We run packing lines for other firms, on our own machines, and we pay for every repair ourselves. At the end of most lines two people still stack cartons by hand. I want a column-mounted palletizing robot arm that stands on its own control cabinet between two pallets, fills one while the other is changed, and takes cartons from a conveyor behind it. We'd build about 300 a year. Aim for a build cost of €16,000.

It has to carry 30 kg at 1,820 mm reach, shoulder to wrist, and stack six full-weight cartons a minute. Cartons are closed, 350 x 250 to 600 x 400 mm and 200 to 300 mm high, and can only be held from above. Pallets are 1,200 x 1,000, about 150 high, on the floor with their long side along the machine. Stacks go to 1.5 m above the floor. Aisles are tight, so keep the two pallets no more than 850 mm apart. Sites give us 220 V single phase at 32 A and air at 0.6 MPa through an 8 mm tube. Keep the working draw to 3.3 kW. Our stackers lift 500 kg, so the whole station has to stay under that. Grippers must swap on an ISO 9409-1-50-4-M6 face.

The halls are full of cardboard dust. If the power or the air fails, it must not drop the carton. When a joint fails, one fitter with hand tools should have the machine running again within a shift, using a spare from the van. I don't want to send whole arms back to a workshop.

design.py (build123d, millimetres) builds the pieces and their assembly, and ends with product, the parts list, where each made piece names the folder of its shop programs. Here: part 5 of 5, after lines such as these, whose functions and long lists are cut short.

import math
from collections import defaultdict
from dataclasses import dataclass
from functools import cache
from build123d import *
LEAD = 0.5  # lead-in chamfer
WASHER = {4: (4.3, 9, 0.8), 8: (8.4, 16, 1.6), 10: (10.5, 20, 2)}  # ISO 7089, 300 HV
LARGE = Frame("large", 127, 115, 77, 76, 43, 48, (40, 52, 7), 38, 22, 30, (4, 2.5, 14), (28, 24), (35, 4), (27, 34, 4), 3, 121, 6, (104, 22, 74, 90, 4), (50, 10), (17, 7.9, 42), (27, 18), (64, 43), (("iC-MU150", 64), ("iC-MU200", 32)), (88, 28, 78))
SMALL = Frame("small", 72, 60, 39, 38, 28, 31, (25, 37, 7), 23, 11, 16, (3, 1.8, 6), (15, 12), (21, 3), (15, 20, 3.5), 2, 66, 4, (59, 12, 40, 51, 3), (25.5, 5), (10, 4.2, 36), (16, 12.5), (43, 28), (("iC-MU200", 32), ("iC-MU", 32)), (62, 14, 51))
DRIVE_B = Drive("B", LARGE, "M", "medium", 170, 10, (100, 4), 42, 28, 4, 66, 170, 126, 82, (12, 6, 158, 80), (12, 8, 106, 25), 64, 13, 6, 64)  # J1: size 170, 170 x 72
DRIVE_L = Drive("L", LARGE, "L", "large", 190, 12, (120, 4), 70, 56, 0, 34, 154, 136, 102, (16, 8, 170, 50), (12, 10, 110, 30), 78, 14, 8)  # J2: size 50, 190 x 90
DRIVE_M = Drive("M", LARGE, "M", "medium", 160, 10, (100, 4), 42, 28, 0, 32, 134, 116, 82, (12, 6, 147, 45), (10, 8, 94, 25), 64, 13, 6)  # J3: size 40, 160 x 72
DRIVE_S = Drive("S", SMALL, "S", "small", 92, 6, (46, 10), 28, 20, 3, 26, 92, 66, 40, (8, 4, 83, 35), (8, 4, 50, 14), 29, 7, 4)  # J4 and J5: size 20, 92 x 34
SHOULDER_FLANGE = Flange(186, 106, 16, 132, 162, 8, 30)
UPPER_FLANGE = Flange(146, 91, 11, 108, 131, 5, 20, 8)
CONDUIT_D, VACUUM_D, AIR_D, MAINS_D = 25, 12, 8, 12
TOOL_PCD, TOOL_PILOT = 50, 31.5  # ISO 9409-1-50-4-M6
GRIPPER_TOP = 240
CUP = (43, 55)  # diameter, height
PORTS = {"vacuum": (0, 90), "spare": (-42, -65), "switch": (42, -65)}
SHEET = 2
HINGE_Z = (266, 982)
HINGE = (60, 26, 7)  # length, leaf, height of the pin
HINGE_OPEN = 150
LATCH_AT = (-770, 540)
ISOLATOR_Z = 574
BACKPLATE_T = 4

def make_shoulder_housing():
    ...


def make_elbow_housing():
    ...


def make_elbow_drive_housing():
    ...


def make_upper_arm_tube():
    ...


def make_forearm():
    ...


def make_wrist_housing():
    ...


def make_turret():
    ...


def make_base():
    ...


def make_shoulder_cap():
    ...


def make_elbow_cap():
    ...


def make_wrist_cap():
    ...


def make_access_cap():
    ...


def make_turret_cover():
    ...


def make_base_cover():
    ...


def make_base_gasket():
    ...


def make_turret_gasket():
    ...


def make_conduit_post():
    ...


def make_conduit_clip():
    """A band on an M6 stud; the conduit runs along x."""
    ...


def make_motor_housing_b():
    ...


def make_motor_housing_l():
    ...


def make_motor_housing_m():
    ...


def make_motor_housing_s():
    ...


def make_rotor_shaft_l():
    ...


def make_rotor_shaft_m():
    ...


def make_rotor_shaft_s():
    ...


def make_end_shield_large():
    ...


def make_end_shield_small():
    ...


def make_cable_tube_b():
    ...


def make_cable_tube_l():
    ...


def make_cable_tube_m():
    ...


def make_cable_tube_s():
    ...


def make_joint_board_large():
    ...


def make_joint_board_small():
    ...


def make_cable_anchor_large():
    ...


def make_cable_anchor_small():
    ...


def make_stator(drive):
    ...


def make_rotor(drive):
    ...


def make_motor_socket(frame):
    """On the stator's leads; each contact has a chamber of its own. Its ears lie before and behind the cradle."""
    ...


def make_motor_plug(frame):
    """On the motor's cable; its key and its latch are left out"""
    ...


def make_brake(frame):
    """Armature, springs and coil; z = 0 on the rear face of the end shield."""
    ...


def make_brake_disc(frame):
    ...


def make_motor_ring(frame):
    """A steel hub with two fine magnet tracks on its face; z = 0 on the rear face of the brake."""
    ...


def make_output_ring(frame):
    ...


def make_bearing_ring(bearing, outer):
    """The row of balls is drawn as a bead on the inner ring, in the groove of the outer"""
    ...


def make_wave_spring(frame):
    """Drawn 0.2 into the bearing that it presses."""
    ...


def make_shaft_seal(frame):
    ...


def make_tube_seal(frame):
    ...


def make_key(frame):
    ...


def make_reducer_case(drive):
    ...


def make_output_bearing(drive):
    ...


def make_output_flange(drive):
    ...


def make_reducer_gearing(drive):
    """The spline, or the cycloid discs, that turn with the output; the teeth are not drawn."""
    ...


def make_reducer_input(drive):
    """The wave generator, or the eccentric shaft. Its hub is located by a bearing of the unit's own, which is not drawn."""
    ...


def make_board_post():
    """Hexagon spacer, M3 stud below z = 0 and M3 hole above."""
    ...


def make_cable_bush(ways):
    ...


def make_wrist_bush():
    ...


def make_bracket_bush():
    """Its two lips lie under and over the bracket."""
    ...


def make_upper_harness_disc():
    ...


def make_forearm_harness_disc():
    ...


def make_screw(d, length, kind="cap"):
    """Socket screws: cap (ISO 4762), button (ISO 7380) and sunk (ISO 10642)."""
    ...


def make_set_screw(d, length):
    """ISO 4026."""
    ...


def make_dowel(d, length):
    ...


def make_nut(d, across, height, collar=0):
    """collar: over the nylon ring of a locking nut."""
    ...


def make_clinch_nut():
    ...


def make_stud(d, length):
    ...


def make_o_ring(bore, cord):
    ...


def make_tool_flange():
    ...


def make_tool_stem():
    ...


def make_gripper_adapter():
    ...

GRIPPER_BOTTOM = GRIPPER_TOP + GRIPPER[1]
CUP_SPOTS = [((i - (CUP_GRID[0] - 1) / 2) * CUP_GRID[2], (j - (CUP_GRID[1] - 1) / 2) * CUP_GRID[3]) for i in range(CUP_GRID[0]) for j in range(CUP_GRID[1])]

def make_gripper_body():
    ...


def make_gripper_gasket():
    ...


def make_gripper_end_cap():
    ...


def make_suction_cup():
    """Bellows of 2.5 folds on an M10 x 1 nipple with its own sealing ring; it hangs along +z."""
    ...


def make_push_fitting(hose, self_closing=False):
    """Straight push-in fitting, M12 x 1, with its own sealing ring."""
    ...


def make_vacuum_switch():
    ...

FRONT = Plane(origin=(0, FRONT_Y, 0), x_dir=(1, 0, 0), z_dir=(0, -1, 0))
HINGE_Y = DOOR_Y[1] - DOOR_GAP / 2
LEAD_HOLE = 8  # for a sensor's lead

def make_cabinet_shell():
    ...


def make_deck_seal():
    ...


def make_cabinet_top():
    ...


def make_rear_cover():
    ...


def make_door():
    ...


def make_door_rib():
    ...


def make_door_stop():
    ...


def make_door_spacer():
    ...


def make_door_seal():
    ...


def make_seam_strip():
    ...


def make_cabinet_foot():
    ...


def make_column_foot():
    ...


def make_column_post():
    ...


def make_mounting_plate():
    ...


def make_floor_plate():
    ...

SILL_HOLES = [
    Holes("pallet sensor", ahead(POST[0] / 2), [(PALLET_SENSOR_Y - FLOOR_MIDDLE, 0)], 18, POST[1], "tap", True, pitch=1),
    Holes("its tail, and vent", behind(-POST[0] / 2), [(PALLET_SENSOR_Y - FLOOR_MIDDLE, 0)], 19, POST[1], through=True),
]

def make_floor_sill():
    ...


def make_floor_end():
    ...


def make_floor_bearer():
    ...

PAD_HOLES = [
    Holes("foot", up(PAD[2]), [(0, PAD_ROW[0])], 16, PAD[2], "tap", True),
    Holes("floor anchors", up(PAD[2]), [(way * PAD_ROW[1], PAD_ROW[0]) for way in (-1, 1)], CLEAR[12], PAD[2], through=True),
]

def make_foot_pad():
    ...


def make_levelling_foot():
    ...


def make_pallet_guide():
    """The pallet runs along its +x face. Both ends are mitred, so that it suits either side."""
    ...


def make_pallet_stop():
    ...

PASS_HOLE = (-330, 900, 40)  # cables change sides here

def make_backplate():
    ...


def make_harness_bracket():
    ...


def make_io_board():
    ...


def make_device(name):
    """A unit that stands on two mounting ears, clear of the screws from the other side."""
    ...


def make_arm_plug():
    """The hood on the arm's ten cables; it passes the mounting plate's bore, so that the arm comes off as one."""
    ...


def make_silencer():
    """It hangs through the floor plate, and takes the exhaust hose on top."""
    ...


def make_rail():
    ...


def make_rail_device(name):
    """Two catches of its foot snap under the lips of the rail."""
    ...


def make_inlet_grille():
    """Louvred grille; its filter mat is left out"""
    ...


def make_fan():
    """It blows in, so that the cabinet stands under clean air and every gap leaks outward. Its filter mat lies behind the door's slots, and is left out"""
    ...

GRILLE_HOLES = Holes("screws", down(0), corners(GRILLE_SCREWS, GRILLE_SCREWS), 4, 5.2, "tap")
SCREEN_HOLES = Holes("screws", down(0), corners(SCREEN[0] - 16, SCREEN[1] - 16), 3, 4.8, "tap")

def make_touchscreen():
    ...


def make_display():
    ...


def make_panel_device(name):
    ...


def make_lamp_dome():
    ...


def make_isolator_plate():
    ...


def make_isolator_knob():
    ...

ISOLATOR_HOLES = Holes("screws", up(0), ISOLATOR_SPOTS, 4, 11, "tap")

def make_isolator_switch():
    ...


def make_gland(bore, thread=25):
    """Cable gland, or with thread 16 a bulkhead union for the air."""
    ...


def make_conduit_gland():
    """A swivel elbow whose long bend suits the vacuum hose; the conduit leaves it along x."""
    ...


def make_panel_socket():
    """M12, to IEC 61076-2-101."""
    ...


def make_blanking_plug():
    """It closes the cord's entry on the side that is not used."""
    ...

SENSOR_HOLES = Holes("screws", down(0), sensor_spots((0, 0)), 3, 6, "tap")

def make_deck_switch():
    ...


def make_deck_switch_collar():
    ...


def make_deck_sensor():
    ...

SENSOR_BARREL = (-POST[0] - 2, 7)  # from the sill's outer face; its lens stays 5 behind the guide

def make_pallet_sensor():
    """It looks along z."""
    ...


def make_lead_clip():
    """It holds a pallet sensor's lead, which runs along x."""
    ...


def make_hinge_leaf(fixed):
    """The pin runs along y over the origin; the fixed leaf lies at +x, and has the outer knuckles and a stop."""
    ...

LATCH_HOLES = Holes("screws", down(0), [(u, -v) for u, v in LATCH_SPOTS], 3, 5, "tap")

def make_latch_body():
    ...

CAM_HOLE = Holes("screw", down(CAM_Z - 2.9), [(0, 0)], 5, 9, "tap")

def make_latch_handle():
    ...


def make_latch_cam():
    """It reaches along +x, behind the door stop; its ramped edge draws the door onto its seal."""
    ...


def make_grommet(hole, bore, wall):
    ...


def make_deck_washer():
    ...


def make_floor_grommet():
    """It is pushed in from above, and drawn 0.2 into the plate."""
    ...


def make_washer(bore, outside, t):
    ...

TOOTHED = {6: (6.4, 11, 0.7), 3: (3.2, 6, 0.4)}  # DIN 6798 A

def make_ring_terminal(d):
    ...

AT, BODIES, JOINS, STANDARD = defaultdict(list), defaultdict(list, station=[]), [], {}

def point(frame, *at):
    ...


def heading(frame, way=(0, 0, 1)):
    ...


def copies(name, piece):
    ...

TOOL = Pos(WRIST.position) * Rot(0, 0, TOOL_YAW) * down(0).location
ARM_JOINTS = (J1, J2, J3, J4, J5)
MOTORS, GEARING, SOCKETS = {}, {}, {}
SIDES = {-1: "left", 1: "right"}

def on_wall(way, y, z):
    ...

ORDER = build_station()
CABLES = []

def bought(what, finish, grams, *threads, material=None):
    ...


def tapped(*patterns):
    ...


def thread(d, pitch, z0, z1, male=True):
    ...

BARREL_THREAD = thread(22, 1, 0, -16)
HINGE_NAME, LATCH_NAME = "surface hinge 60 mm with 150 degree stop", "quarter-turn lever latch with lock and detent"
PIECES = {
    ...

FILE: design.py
    "Earth terminal": bought("ring terminal M6, 6 mm2", "tin", 3, material="copper"),

    "Earth terminal M3": bought("ring terminal M3, 1.5 mm2", "tin", 0.4, material="copper"),
    "Toothed washer M3": bought("toothed lock washer DIN 6798 A 3.2", "zinc steel", 0.05, material="spring steel"),
    "Deck washer": bought("flanged spacer sleeve M5, 8 x 4", "white paint", 2.5, material="mild steel S235"),
    "Toothed washer M6": bought("toothed lock washer DIN 6798 A 6.4", "zinc steel", 0.3, material="spring steel"),
    "Backplate grommet": bought("grommet for a 40 mm hole", "black rubber", 4, material="rubber EPDM"),
    "Lead grommet": bought("grommet for an 8 mm hole", "black rubber", 1, material="rubber EPDM"),
    "Floor grommet": bought("push-in grommet for an 8 mm hole, 12 long", "black rubber", 1, material="rubber EPDM"),
    "Inlet grille": bought("filter grille 148 mm with brass inserts", "#b9bcc2 plastic", 150, tapped(GRILLE_HOLES)),
    "Fan": bought("axial fan 120 x 38 with filter mat and finger guard, 24 V 5 W", "black plastic", 290),
    "Touchscreen": bought("13.3 inch touch panel 24 V 18 W", "black plastic", 2000, tapped(SCREEN_HOLES)),
    "Display": bought("13.3 inch touch panel 24 V 18 W", "#d8d6c6 plastic", 120),
    "Isolator switch": bought("rotary isolator switch 2 poles 250 V 32 A", "dark grey plastic", 180, tapped(ISOLATOR_HOLES)),
    "Isolator plate": bought("padlockable rotary handle for an isolator", "#e8b323 plastic", 40),
    "Isolator knob": bought("padlockable rotary handle for an isolator", "#c8202a plastic", 45),
    "Emergency stop": bought("emergency stop button 22 mm, two break contacts", "#c8303c plastic", 60, BARREL_THREAD),
    "Power lamp": bought("pilot lamp 22 mm 24 V", "#ff4030 plastic", 20, BARREL_THREAD),
    "Start button": bought("lit push button 22 mm 24 V", "#b8e0c8 plastic", 35, BARREL_THREAD),
    "Metal button": bought("stainless push button 22 mm", "stainless steel", 35, BARREL_THREAD),
    "Brake selector": bought("key selector switch 22 mm, five ways and off", "stainless steel", 60, BARREL_THREAD),
    "Buzzer": bought("buzzer 22 mm 24 V", "black plastic", 30, BARREL_THREAD),
    "Lamp foot": bought("pallet signal lamp 50 mm 24 V", "black plastic", 60, BARREL_THREAD),
    "Lamp dome": bought("pallet signal lamp 50 mm 24 V", "#e8ecee plastic", 15),
    "Ring nut M22": bought("ring nut M22 x 1", "black plastic", 2, thread(22, 1, 0, 5, False)),
    "Deck switch": bought("limit switch 24 V", "#e6c619 plastic", 55, tapped(SENSOR_HOLES)),
    "Deck switch collar": bought("limit switch 24 V", "black plastic", 15),
    "Deck sensor": bought("photoelectric sensor 24 V on its bracket, for the height of the right stack", "black plastic", 80, tapped(SENSOR_HOLES)),
    "Pallet sensor": bought("photoelectric pallet sensor M18 x 1, 24 V, 100 mm with background suppression", "nickel", 70, thread(18, 1, SENSOR_BARREL[0] + 1, SENSOR_BARREL[1] - LEAD)),
    "Lock nut M18": bought("sensor nut M18 x 1", "nickel", 7, thread(18, 1, 0, 4, False)),
    "Lead clip": bought("screw-on cable clip 4 mm", "black plastic", 6),
    "Safety socket": bought("panel socket M12, 8 poles, M16 x 1", "nickel", 15, thread(16, 1, 0, -9)),
    "Conveyor socket": bought("panel socket M12, 4 poles, M16 x 1", "nickel", 15, thread(16, 1, 0, -9)),
    "Cable gland": bought("cable gland M25 x 1.5", "black plastic", 25, thread(25, 1.5, 0, -9)),
    "Blanking plug": bought("blanking plug M25 x 1.5", "black plastic", 20, thread(25, 1.5, 0, -9)),
    "Conduit gland": bought("swivel conduit elbow 90 degrees, long bend, M25 x 1.5 with a long thread", "black plastic", 45, thread(25, 1.5, 0, -15)),
    "Lock nut M25": bought("gland nut M25 x 1.5", "black plastic", 4, thread(25, 1.5, 0, 5, False)),
    "Air inlet": bought("bulkhead union 8 mm, M16 x 1", "nickel", 40, thread(16, 1, 0, -9)),
    "Lock nut M16": bought("bulkhead nut M16 x 1", "nickel", 6, thread(16, 1, 0, 5, False)),
    "Hinge frame leaf": bought(HINGE_NAME, "black paint", 60, material="zinc"),
    "Hinge door leaf": bought(HINGE_NAME, "black paint", 45, material="zinc"),
    "Latch body": bought(LATCH_NAME, "chrome", 90, tapped(LATCH_HOLES), material="zinc"),
    "Latch handle": bought(LATCH_NAME, "chrome", 70, tapped(CAM_HOLE), material="zinc"),
    "Latch cam": bought("latch cam 54 mm", "zinc steel", 25, material="mild steel S235"),
    "Clinch nut M4": {"bought": "CLINCH M4"},
    "Stud M4x12": {"bought": "STUD M4x12", "finish": "white paint"},
    "Locking nut M4": {"bought": "ISO10511 M4"},
    "Nut M16": {"bought": "ISO4032 M16"},
    "Nut M6": {"bought": "ISO4032 M6"},
    **{name: {"bought": "ORING " + name.split()[1], "material": "rubber NBR"} for name in AT if name.startswith("O-ring")},
    **{name: {"bought": standard} for name, standard in STANDARD.items()},
}

PIECES["Foot pad"]["threads"] = tapped(*PAD_HOLES)
PIECES["Floor sill"]["threads"] = tapped(*SILL_HOLES)
for flange in (SHOULDER_FLANGE, UPPER_FLANGE):
    PIECES[f"Countersunk screw M{flange.thread}x{flange.screw_l}"]["finish"] = "white paint"


def hinge(name, on, moves, frame, **more):
    return {"name": name, "type": "hinge", "on": on, "moves": moves, "at": point(frame, 0, 0, 0), "axis": heading(frame), **more}


# The ranges are the drives' own. With the conduit on, the controller's working limits from the pose as drawn are: base -240 to 45, shoulder -45 to 65, elbow -110 to 45,
#   levelling -80 to 80, tool turn -100 to 100. Every place on both pallets, from the first layer up, and the conveyor ask base -229 to 38, shoulder -41 to 62 and elbow up to 39.
#   Within the limits, a barred zone keeps the gripper off the cabinet.
JOINTS = [hinge(j.name, j.carrier, j.moves, j.seat, range=[j.middle - 180, j.middle + 180]) for j in ARM_JOINTS]
JOINTS += [hinge(j.rotor, j.carrier, j.rotor, j.seat) for j in ARM_JOINTS]
for k, (way, side) in enumerate(SIDES.items(), 1):
    pin = on_wall(way, HINGE_Y, HINGE_Z[0]) * Pos(0, 0, HINGE[2]) * Rot(-90 * way, 0, 0)
    JOINTS += [
        hinge(side + " latch", side + " door", side + " latch", on_wall(way, *LATCH_AT), range=[0, 90], holds_by=[f"Latch handle-{k}", f"Latch body-{k}"]),
        hinge(side + " door", "station", side + " door", pin, range=[0, HINGE_OPEN], after={side + " latch": 90}),
    ]
# The latches and the isolator have detents of their own.
JOINTS.append(hinge("isolator", "station", "isolator", FRONT.location * Pos(0, ISOLATOR_Z), range=[0, 90], holds_by=["Isolator knob-1", "Isolator plate-1"]))


def pose(swing, rise, reach, turn, seconds):
    """The levelling joint keeps the gripper flat."""
    return {"move": {"base": swing, "shoulder": rise, "elbow": -reach, "levelling": -rise - reach, "tool turn": turn}, "seconds": seconds}


SHOW = [pose(0, 22, -4, 0, 0.7), pose(-100, 22, -4, -90, 1.3), pose(-100, -10, 26, -90, 0.9), pose(-100, 18, 8, -90, 0.7), pose(0, 20, 4, 90, 1.6), pose(0, -8, 2, 90, 0.8), pose(0, 0, 0, 0, 0.6)]

if __name__ == "__main__":
    assembly = Compound(children=[
        *copies("Base", make_base()),  # Base
        *copies("Turret", make_turret()),  # Turret
        *copies("Shoulder housing", make_shoulder_housing()),  # Shoulder housing
        *copies("Upper arm tube", make_upper_arm_tube()),  # Upper arm tube
        *copies("Elbow drive housing", make_elbow_drive_housing()),  # Elbow drive housing
        *copies("Elbow housing", make_elbow_housing()),  # Elbow housing
        *copies("Forearm", make_forearm()),  # Forearm
        *copies("Wrist housing", make_wrist_housing()),  # Wrist housing
        *copies("Shoulder cap", make_shoulder_cap()),  # Shoulder cap
        *copies("Elbow cap", make_elbow_cap()),  # Elbow cap
        *copies("Wrist cap", make_wrist_cap()),  # Wrist cap
        *copies("Access cap", make_access_cap()),  # Access cap
        *copies("Turret cover", make_turret_cover()),  # Turret cover
        *copies("Conduit post", make_conduit_post()),  # Conduit post
        *copies("Tool flange", make_tool_flange()),  # Tool flange
        *copies("Tool stem", make_tool_stem()),  # Tool stem
        *copies("Gripper adapter", make_gripper_adapter()),  # Gripper adapter
        *copies("Gripper body", make_gripper_body()),  # Gripper body
        *copies("Gripper end cap", make_gripper_end_cap()),  # Gripper end cap
        *copies("Gripper gasket", make_gripper_gasket()),  # Gripper gasket
        *copies("Turret gasket", make_turret_gasket()),  # Turret gasket
        *copies("Base gasket", make_base_gasket()),  # Base gasket
        *copies("Cabinet shell", make_cabinet_shell()),  # Cabinet shell
        *copies("Cabinet top", make_cabinet_top()),  # Cabinet top
        *copies("Rear cover", make_rear_cover()),  # Rear cover
        *copies("Door", make_door()),  # Door
        *copies("Door stop", make_door_stop()),  # Door stop
        *copies("Door spacer", make_door_spacer()),  # Door spacer
        *copies("Door seal", make_door_seal()),  # Door seal
        *copies("Deck seal", make_deck_seal()),  # Deck seal
        *copies("Seam strip", make_seam_strip()),  # Seam strip
        *copies("Base cover", make_base_cover()),  # Base cover
        *copies("Cabinet foot", make_cabinet_foot()),  # Cabinet foot
        *copies("Column foot", make_column_foot()),  # Column foot
        *copies("Column post", make_column_post()),  # Column post
        *copies("Mounting plate", make_mounting_plate()),  # Mounting plate
        *copies("Door rib", make_door_rib()),  # Door rib
        *copies("Floor plate", make_floor_plate()),  # Floor plate
        *copies("Floor sill", make_floor_sill()),  # Floor sill
        *copies("Floor end", make_floor_end()),  # Floor end
        *copies("Floor bearer", make_floor_bearer()),  # Floor bearer
        *copies("Foot pad", make_foot_pad()),  # Foot pad
        *copies("Pallet guide", make_pallet_guide()),  # Pallet guide
        *copies("Pallet stop", make_pallet_stop()),  # Pallet stop
        *copies("Backplate", make_backplate()),  # Backplate
        *copies("Input-output board", make_io_board()),  # Input-output board
        *copies("Motor housing B", make_motor_housing_b()),  # Motor housing B
        *copies("Cable tube B", make_cable_tube_b()),  # Cable tube B
        *copies("Reducer case B", make_reducer_case(DRIVE_B)),  # Reducer case B
        *copies("Output bearing B", make_output_bearing(DRIVE_B)),  # Output bearing B
        *copies("Reducer input B", make_reducer_input(DRIVE_B)),  # Reducer input B
        *copies("Reducer gearing B", make_reducer_gearing(DRIVE_B)),  # Reducer gearing B
        *copies("Output flange B", make_output_flange(DRIVE_B)),  # Output flange B
        *copies("Motor housing L", make_motor_housing_l()),  # Motor housing L
        *copies("Cable tube L", make_cable_tube_l()),  # Cable tube L
        *copies("Rotor shaft L", make_rotor_shaft_l()),  # Rotor shaft L
        *copies("Reducer case L", make_reducer_case(DRIVE_L)),  # Reducer case L
        *copies("Output bearing L", make_output_bearing(DRIVE_L)),  # Output bearing L
        *copies("Reducer input L", make_reducer_input(DRIVE_L)),  # Reducer input L
        *copies("Reducer gearing L", make_reducer_gearing(DRIVE_L)),  # Reducer gearing L
        *copies("Output flange L", make_output_flange(DRIVE_L)),  # Output flange L
        *copies("Stator L", make_stator(DRIVE_L)),  # Stator L
        *copies("Rotor L", make_rotor(DRIVE_L)),  # Rotor L
        *copies("Motor housing M", make_motor_housing_m()),  # Motor housing M
        *copies("Cable tube M", make_cable_tube_m()),  # Cable tube M
        *copies("Rotor shaft M", make_rotor_shaft_m()),  # Rotor shaft M
        *copies("Reducer case M", make_reducer_case(DRIVE_M)),  # Reducer case M
        *copies("Output bearing M", make_output_bearing(DRIVE_M)),  # Output bearing M
        *copies("Reducer input M", make_reducer_input(DRIVE_M)),  # Reducer input M
        *copies("Reducer gearing M", make_reducer_gearing(DRIVE_M)),  # Reducer gearing M
        *copies("Output flange M", make_output_flange(DRIVE_M)),  # Output flange M
        *copies("Stator M", make_stator(DRIVE_M)),  # Stator M
        *copies("Rotor M", make_rotor(DRIVE_M)),  # Rotor M
        *copies("Motor housing S", make_motor_housing_s()),  # Motor housing S
        *copies("Cable tube S", make_cable_tube_s()),  # Cable tube S
        *copies("Rotor shaft S", make_rotor_shaft_s()),  # Rotor shaft S
        *copies("Reducer case S", make_reducer_case(DRIVE_S)),  # Reducer case S
        *copies("Output bearing S", make_output_bearing(DRIVE_S)),  # Output bearing S
        *copies("Reducer input S", make_reducer_input(DRIVE_S)),  # Reducer input S
        *copies("Reducer gearing S", make_reducer_gearing(DRIVE_S)),  # Reducer gearing S
        *copies("Output flange S", make_output_flange(DRIVE_S)),  # Output flange S
        *copies("Stator S", make_stator(DRIVE_S)),  # Stator S
        *copies("Rotor S", make_rotor(DRIVE_S)),  # Rotor S
        *copies("End shield large", make_end_shield_large()),  # End shield large
        *copies("Joint board large", make_joint_board_large()),  # Joint board large
        *copies("Tube bearing inner ring large", make_bearing_ring(LARGE.tube_bearing, False)),  # Tube bearing inner ring large
        *copies("Tube bearing outer ring large", make_bearing_ring(LARGE.tube_bearing, True)),  # Tube bearing outer ring large
        *copies("Wave spring large", make_wave_spring(LARGE)),  # Wave spring large
        *copies("Bearing inner ring large", make_bearing_ring(LARGE.bearing, False)),  # Bearing inner ring large
        *copies("Bearing outer ring large", make_bearing_ring(LARGE.bearing, True)),  # Bearing outer ring large
        *copies("Brake large", make_brake(LARGE)),  # Brake large
        *copies("Brake disc large", make_brake_disc(LARGE)),  # Brake disc large
        *copies("Brake medium", make_brake(LARGE)),  # Brake medium
        *copies("Brake disc medium", make_brake_disc(LARGE)),  # Brake disc medium
        *copies("Shaft seal large", make_shaft_seal(LARGE)),  # Shaft seal large
        *copies("Key large", make_key(LARGE)),  # Key large
        *copies("Motor socket large", make_motor_socket(LARGE)),  # Motor socket large
        *copies("Motor plug large", make_motor_plug(LARGE)),  # Motor plug large
        *copies("Motor encoder ring large", make_motor_ring(LARGE)),  # Motor encoder ring large
        *copies("Output encoder ring large", make_output_ring(LARGE)),  # Output encoder ring large
        *copies("Tube seal large", make_tube_seal(LARGE)),  # Tube seal large
        *copies("Cable anchor large", make_cable_anchor_large()),  # Cable anchor large
        *copies("End shield small", make_end_shield_small()),  # End shield small
        *copies("Joint board small", make_joint_board_small()),  # Joint board small
        *copies("Tube bearing inner ring small", make_bearing_ring(SMALL.tube_bearing, False)),  # Tube bearing inner ring small
        *copies("Tube bearing outer ring small", make_bearing_ring(SMALL.tube_bearing, True)),  # Tube bearing outer ring small
        *copies("Wave spring small", make_wave_spring(SMALL)),  # Wave spring small
        *copies("Bearing inner ring small", make_bearing_ring(SMALL.bearing, False)),  # Bearing inner ring small
        *copies("Bearing outer ring small", make_bearing_ring(SMALL.bearing, True)),  # Bearing outer ring small
        *copies("Brake small", make_brake(SMALL)),  # Brake small
        *copies("Brake disc small", make_brake_disc(SMALL)),  # Brake disc small
        *copies("Shaft seal small", make_shaft_seal(SMALL)),  # Shaft seal small
        *copies("Key small", make_key(SMALL)),  # Key small
        *copies("Motor socket small", make_motor_socket(SMALL)),  # Motor socket small
        *copies("Motor plug small", make_motor_plug(SMALL)),  # Motor plug small
        *copies("Motor encoder ring small", make_motor_ring(SMALL)),  # Motor encoder ring small
        *copies("Output encoder ring small", make_output_ring(SMALL)),  # Output encoder ring small
        *copies("Tube seal small", make_tube_seal(SMALL)),  # Tube seal small
        *copies("Cable anchor small", make_cable_anchor_small()),  # Cable anchor small
        *copies("Harness bracket", make_harness_bracket()),  # Harness bracket
        *copies("Upper harness disc", make_upper_harness_disc()),  # Upper harness disc
        *copies("Forearm harness disc", make_forearm_harness_disc()),  # Forearm harness disc
        *copies("Cable bush 10-way", make_bracket_bush()),  # Cable bush 10-way
        *copies("Cable bush 8-way", make_cable_bush(8)),  # Cable bush 8-way
        *copies("Cable bush 6-way", make_cable_bush(6)),  # Cable bush 6-way
        *copies("Cable bush 4-way", make_cable_bush(4)),  # Cable bush 4-way
        *copies("Cable bush 2-way", make_wrist_bush()),  # Cable bush 2-way
        *copies("Board post", make_board_post()),  # Board post
        *copies("Conduit clip", make_conduit_clip()),  # Conduit clip
        *copies("Suction cup", make_suction_cup()),  # Suction cup
        *copies("Vacuum fitting", make_push_fitting(VACUUM_D)),  # Vacuum fitting
        *copies("Spare port", make_push_fitting(AIR_D, True)),  # Spare port
        *copies("Vacuum switch", make_vacuum_switch()),  # Vacuum switch
        *copies("Levelling foot", make_levelling_foot()),  # Levelling foot
        *copies("Servo drive 3 kW", make_device("Servo drive 3 kW")),  # Servo drive 3 kW
        *copies("Servo drive 1 kW", make_device("Servo drive 1 kW")),  # Servo drive 1 kW
        *copies("Servo drive 400 W", make_device("Servo drive 400 W")),  # Servo drive 400 W
        *copies("Motion controller", make_device("Motion controller")),  # Motion controller
        *copies("Braking resistor", make_device("Braking resistor")),  # Braking resistor
        *copies("Mains filter", make_device("Mains filter")),  # Mains filter
        *copies("Logic supply", make_device("Logic supply")),  # Logic supply
        *copies("Filter regulator", make_device("Filter regulator")),  # Filter regulator
        *copies("Solenoid valve", make_device("Solenoid valve")),  # Solenoid valve
        *copies("Vacuum ejector", make_device("Vacuum ejector")),  # Vacuum ejector
        *copies("Vacuum filter", make_device("Vacuum filter")),  # Vacuum filter
        *copies("Blow-off valve", make_device("Blow-off valve")),  # Blow-off valve
        *copies("Air receiver", make_device("Air receiver")),  # Air receiver
        *copies("Buffer module", make_device("Buffer module")),  # Buffer module
        *copies("Earth bar", make_device("Earth bar")),  # Earth bar
        *copies("Arm socket", make_device("Arm socket")),  # Arm socket
        *copies("Arm plug", make_arm_plug()),  # Arm plug
        *copies("Exhaust silencer", make_silencer()),  # Exhaust silencer
        *copies("Rail", make_rail()),  # Rail
        *copies("Breaker", make_rail_device("Breaker")),  # Breaker
        *copies("Control breaker", make_rail_device("Control breaker")),  # Control breaker
        *copies("Contactor", make_rail_device("Contactor")),  # Contactor
        *copies("Safety relay", make_rail_device("Safety relay")),  # Safety relay
        *copies("Terminal block", make_rail_device("Terminal block")),  # Terminal block
        *copies("Earth terminal", make_ring_terminal(6)),  # Earth terminal
        *copies("Toothed washer M6", make_washer(*TOOTHED[6])),  # Toothed washer M6
        *copies("Earth terminal M3", make_ring_terminal(3)),  # Earth terminal M3
        *copies("Toothed washer M3", make_washer(*TOOTHED[3])),  # Toothed washer M3
        *copies("Deck washer", make_deck_washer()),  # Deck washer
        *copies("Washer M4", make_washer(*WASHER[4])),  # Washer M4
        *copies("Washer M8", make_washer(*WASHER[8])),  # Washer M8
        *copies("Washer M10", make_washer(*WASHER[10])),  # Washer M10
        *copies("Backplate grommet", make_grommet(PASS_HOLE[2], PASS_HOLE[2] - 3, BACKPLATE_T)),  # Backplate grommet
        *copies("Lead grommet", make_grommet(LEAD_HOLE, 4, SHEET)),  # Lead grommet
        *copies("Floor grommet", make_floor_grommet()),  # Floor grommet
        *copies("Inlet grille", make_inlet_grille()),  # Inlet grille
        *copies("Fan", make_fan()),  # Fan
        *copies("Touchscreen", make_touchscreen()),  # Touchscreen
        *copies("Display", make_display()),  # Display
        *copies("Isolator switch", make_isolator_switch()),  # Isolator switch
        *copies("Isolator plate", make_isolator_plate()),  # Isolator plate
        *copies("Isolator knob", make_isolator_knob()),  # Isolator knob
        *copies("Emergency stop", make_panel_device("Emergency stop")),  # Emergency stop
        *copies("Power lamp", make_panel_device("Power lamp")),  # Power lamp
        *copies("Start button", make_panel_device("Start button")),  # Start button
        *copies("Metal button", make_panel_device("Metal button")),  # Metal button
        *copies("Brake selector", make_panel_device("Brake selector")),  # Brake selector
        *copies("Buzzer", make_panel_device("Buzzer")),  # Buzzer
        *copies("Lamp foot", make_panel_device("Lamp foot")),  # Lamp foot
        *copies("Lamp dome", make_lamp_dome()),  # Lamp dome
        *copies("Ring nut M22", make_nut(22, 27, 5)),  # Ring nut M22
        *copies("Deck switch", make_deck_switch()),  # Deck switch
        *copies("Deck switch collar", make_deck_switch_collar()),  # Deck switch collar
        *copies("Deck sensor", make_deck_sensor()),  # Deck sensor
        *copies("Pallet sensor", make_pallet_sensor()),  # Pallet sensor
        *copies("Lock nut M18", make_nut(18, 24, 4)),  # Lock nut M18
        *copies("Lead clip", make_lead_clip()),  # Lead clip
        *copies("Safety socket", make_panel_socket()),  # Safety socket
        *copies("Conveyor socket", make_panel_socket()),  # Conveyor socket
        *copies("Cable gland", make_gland(MAINS_D)),  # Cable gland
        *copies("Blanking plug", make_blanking_plug()),  # Blanking plug
        *copies("Conduit gland", make_conduit_gland()),  # Conduit gland
        *copies("Lock nut M25", make_nut(25, 32, 5)),  # Lock nut M25
        *copies("Air inlet", make_gland(AIR_D, 16)),  # Air inlet
        *copies("Lock nut M16", make_nut(16, 21, 5)),  # Lock nut M16
        *copies("Hinge frame leaf", make_hinge_leaf(True)),  # Hinge frame leaf
        *copies("Hinge door leaf", make_hinge_leaf(False)),  # Hinge door leaf
        *copies("Latch body", make_latch_body()),  # Latch body
        *copies("Latch handle", make_latch_handle()),  # Latch handle
        *copies("Latch cam", make_latch_cam()),  # Latch cam
        *copies("Clinch nut M4", make_clinch_nut()),  # Clinch nut M4
        *copies("Stud M4x12", make_stud(4, 12)),  # Stud M4x12
        *copies("Locking nut M4", make_nut(4, 7, 3.2, 1.8)),  # Locking nut M4
        *copies("Nut M16", make_nut(16, 24, 14.8)),  # Nut M16
        *copies("Nut M6", make_nut(6, 10, 5.2)),  # Nut M6
        *copies("Button screw M3x6", make_screw(3, 6, "button")),  # Button screw M3x6
        *copies("Button screw M3x8", make_screw(3, 8, "button")),  # Button screw M3x8
        *copies("Button screw M4x6", make_screw(4, 6, "button")),  # Button screw M4x6
        *copies("Button screw M4x8", make_screw(4, 8, "button")),  # Button screw M4x8
        *copies("Button screw M4x10", make_screw(4, 10, "button")),  # Button screw M4x10
        *copies("Button screw M4x16", make_screw(4, 16, "button")),  # Button screw M4x16
        *copies("Button screw M5x8", make_screw(5, 8, "button")),  # Button screw M5x8
        *copies("Button screw M5x12", make_screw(5, 12, "button")),  # Button screw M5x12
        *copies("Button screw M5x16", make_screw(5, 16, "button")),  # Button screw M5x16
        *copies("Button screw M6x10", make_screw(6, 10, "button")),  # Button screw M6x10
        *copies("Countersunk screw M4x12", make_screw(4, 12, "sunk")),  # Countersunk screw M4x12
        *copies("Countersunk screw M5x20", make_screw(5, 20, "sunk")),  # Countersunk screw M5x20
        *copies("Countersunk screw M8x30", make_screw(8, 30, "sunk")),  # Countersunk screw M8x30
        *copies("Countersunk screw M10x20", make_screw(10, 20, "sunk")),  # Countersunk screw M10x20
        *copies("Dowel 4x10", make_dowel(4, 10)),  # Dowel 4x10
        *copies("Dowel 4x16", make_dowel(4, 16)),  # Dowel 4x16
        *copies("Dowel 5x12", make_dowel(5, 12)),  # Dowel 5x12
        *copies("Dowel 6x14", make_dowel(6, 14)),  # Dowel 6x14
        *copies("Dowel 6x16", make_dowel(6, 16)),  # Dowel 6x16
        *copies("Dowel 6x24", make_dowel(6, 24)),  # Dowel 6x24
        *copies("Dowel 8x18", make_dowel(8, 18)),  # Dowel 8x18
        *copies("Dowel 8x20", make_dowel(8, 20)),  # Dowel 8x20
        *copies("Dowel 8x28", make_dowel(8, 28)),  # Dowel 8x28
        *copies("O-ring 50x1.5", make_o_ring(50, 1.5)),  # O-ring 50x1.5
        *copies("O-ring 60x1.5", make_o_ring(60, 1.5)),  # O-ring 60x1.5
        *copies("O-ring 88x1.5", make_o_ring(88, 1.5)),  # O-ring 88x1.5
        *copies("O-ring 108x2", make_o_ring(108, 2)),  # O-ring 108x2
        *copies("O-ring 128x2", make_o_ring(128, 2)),  # O-ring 128x2
        *copies("O-ring 145x2", make_o_ring(145, 2)),  # O-ring 145x2
        *copies("O-ring 175x2", make_o_ring(175, 2)),  # O-ring 175x2
        *copies("Screw M3x6", make_screw(3, 6)),  # Screw M3x6
        *copies("Screw M3x8", make_screw(3, 8)),  # Screw M3x8
        *copies("Screw M3x10", make_screw(3, 10)),  # Screw M3x10
        *copies("Screw M3x16", make_screw(3, 16)),  # Screw M3x16
        *copies("Screw M4x8", make_screw(4, 8)),  # Screw M4x8
        *copies("Screw M4x10", make_screw(4, 10)),  # Screw M4x10
        *copies("Screw M4x14", make_screw(4, 14)),  # Screw M4x14
        *copies("Screw M4x25", make_screw(4, 25)),  # Screw M4x25
        *copies("Screw M4x35", make_screw(4, 35)),  # Screw M4x35
        *copies("Screw M5x12", make_screw(5, 12)),  # Screw M5x12
        *copies("Screw M6x10", make_screw(6, 10)),  # Screw M6x10
        *copies("Screw M6x12", make_screw(6, 12)),  # Screw M6x12
        *copies("Screw M6x16", make_screw(6, 16)),  # Screw M6x16
        *copies("Screw M6x20", make_screw(6, 20)),  # Screw M6x20
        *copies("Screw M6x30", make_screw(6, 30)),  # Screw M6x30
        *copies("Screw M6x45", make_screw(6, 45)),  # Screw M6x45
        *copies("Screw M6x65", make_screw(6, 65)),  # Screw M6x65
        *copies("Screw M6x80", make_screw(6, 80)),  # Screw M6x80
        *copies("Screw M8x12", make_screw(8, 12)),  # Screw M8x12
        *copies("Screw M8x25", make_screw(8, 25)),  # Screw M8x25
        *copies("Screw M8x30", make_screw(8, 30)),  # Screw M8x30
        *copies("Screw M8x50", make_screw(8, 50)),  # Screw M8x50
        *copies("Screw M10x25", make_screw(10, 25)),  # Screw M10x25
        *copies("Screw M10x30", make_screw(10, 30)),  # Screw M10x30
        *copies("Screw M10x40", make_screw(10, 40)),  # Screw M10x40
        *copies("Set screw M3x6", make_set_screw(3, 6)),  # Set screw M3x6
        *copies("Set screw M3x8", make_set_screw(3, 8)),  # Set screw M3x8
    ])  # fmt: skip

    product = {
        "name": "Column-mounted palletizing robot, 30 kg, 1,820 mm",
        "yearly": 300,
        "pieces": PIECES,
        "bodies": dict(BODIES),
        "joins": JOINS,
        "joints": JOINTS,
        "couples": [{"follows": j.rotor, "drive": j.name, "ratio": j.ratio, "between": GEARING[j.name], "unit": True} for j in ARM_JOINTS],
        "drives": [{"joint": j.name, "by": MOTORS[j.name], "rated": j.rating[0], "peak": j.rating[1], "speed": j.rating[2], "brake": True} for j in ARM_JOINTS],
        "tools": [{"on": "Gripper body-1", "at": point(TOOL, 0, 0, GRIPPER_BOTTOM + CUP[1]), "payload_kg": 30}],
        "carries": [{"on": ["Gripper body-1"], "newtons": 300}],
        "cables": CABLES,
        "order": ORDER,
        "show": SHOW,
        "stands": False,
        "mounted": [f"Foot pad-{k}" for k in range(1, 5)],  # M12 floor anchors pull them down against the feet
        "spec": {
            "grams": 400000,
            "volts": 220,
            "watts": 3300,
            "mates": [["Tool flange-1", f"PCD {TOOL_PCD}"]],
            "flows": [{"of": "air", "bar": 0.7, "in": point(TOOL, *CUP_SPOTS[0], GRIPPER_BOTTOM + 4), "out": point(TOOL, *PORTS["vacuum"], GRIPPER_TOP - 4), "bore": 4}],  # the vacuum
        },
    }
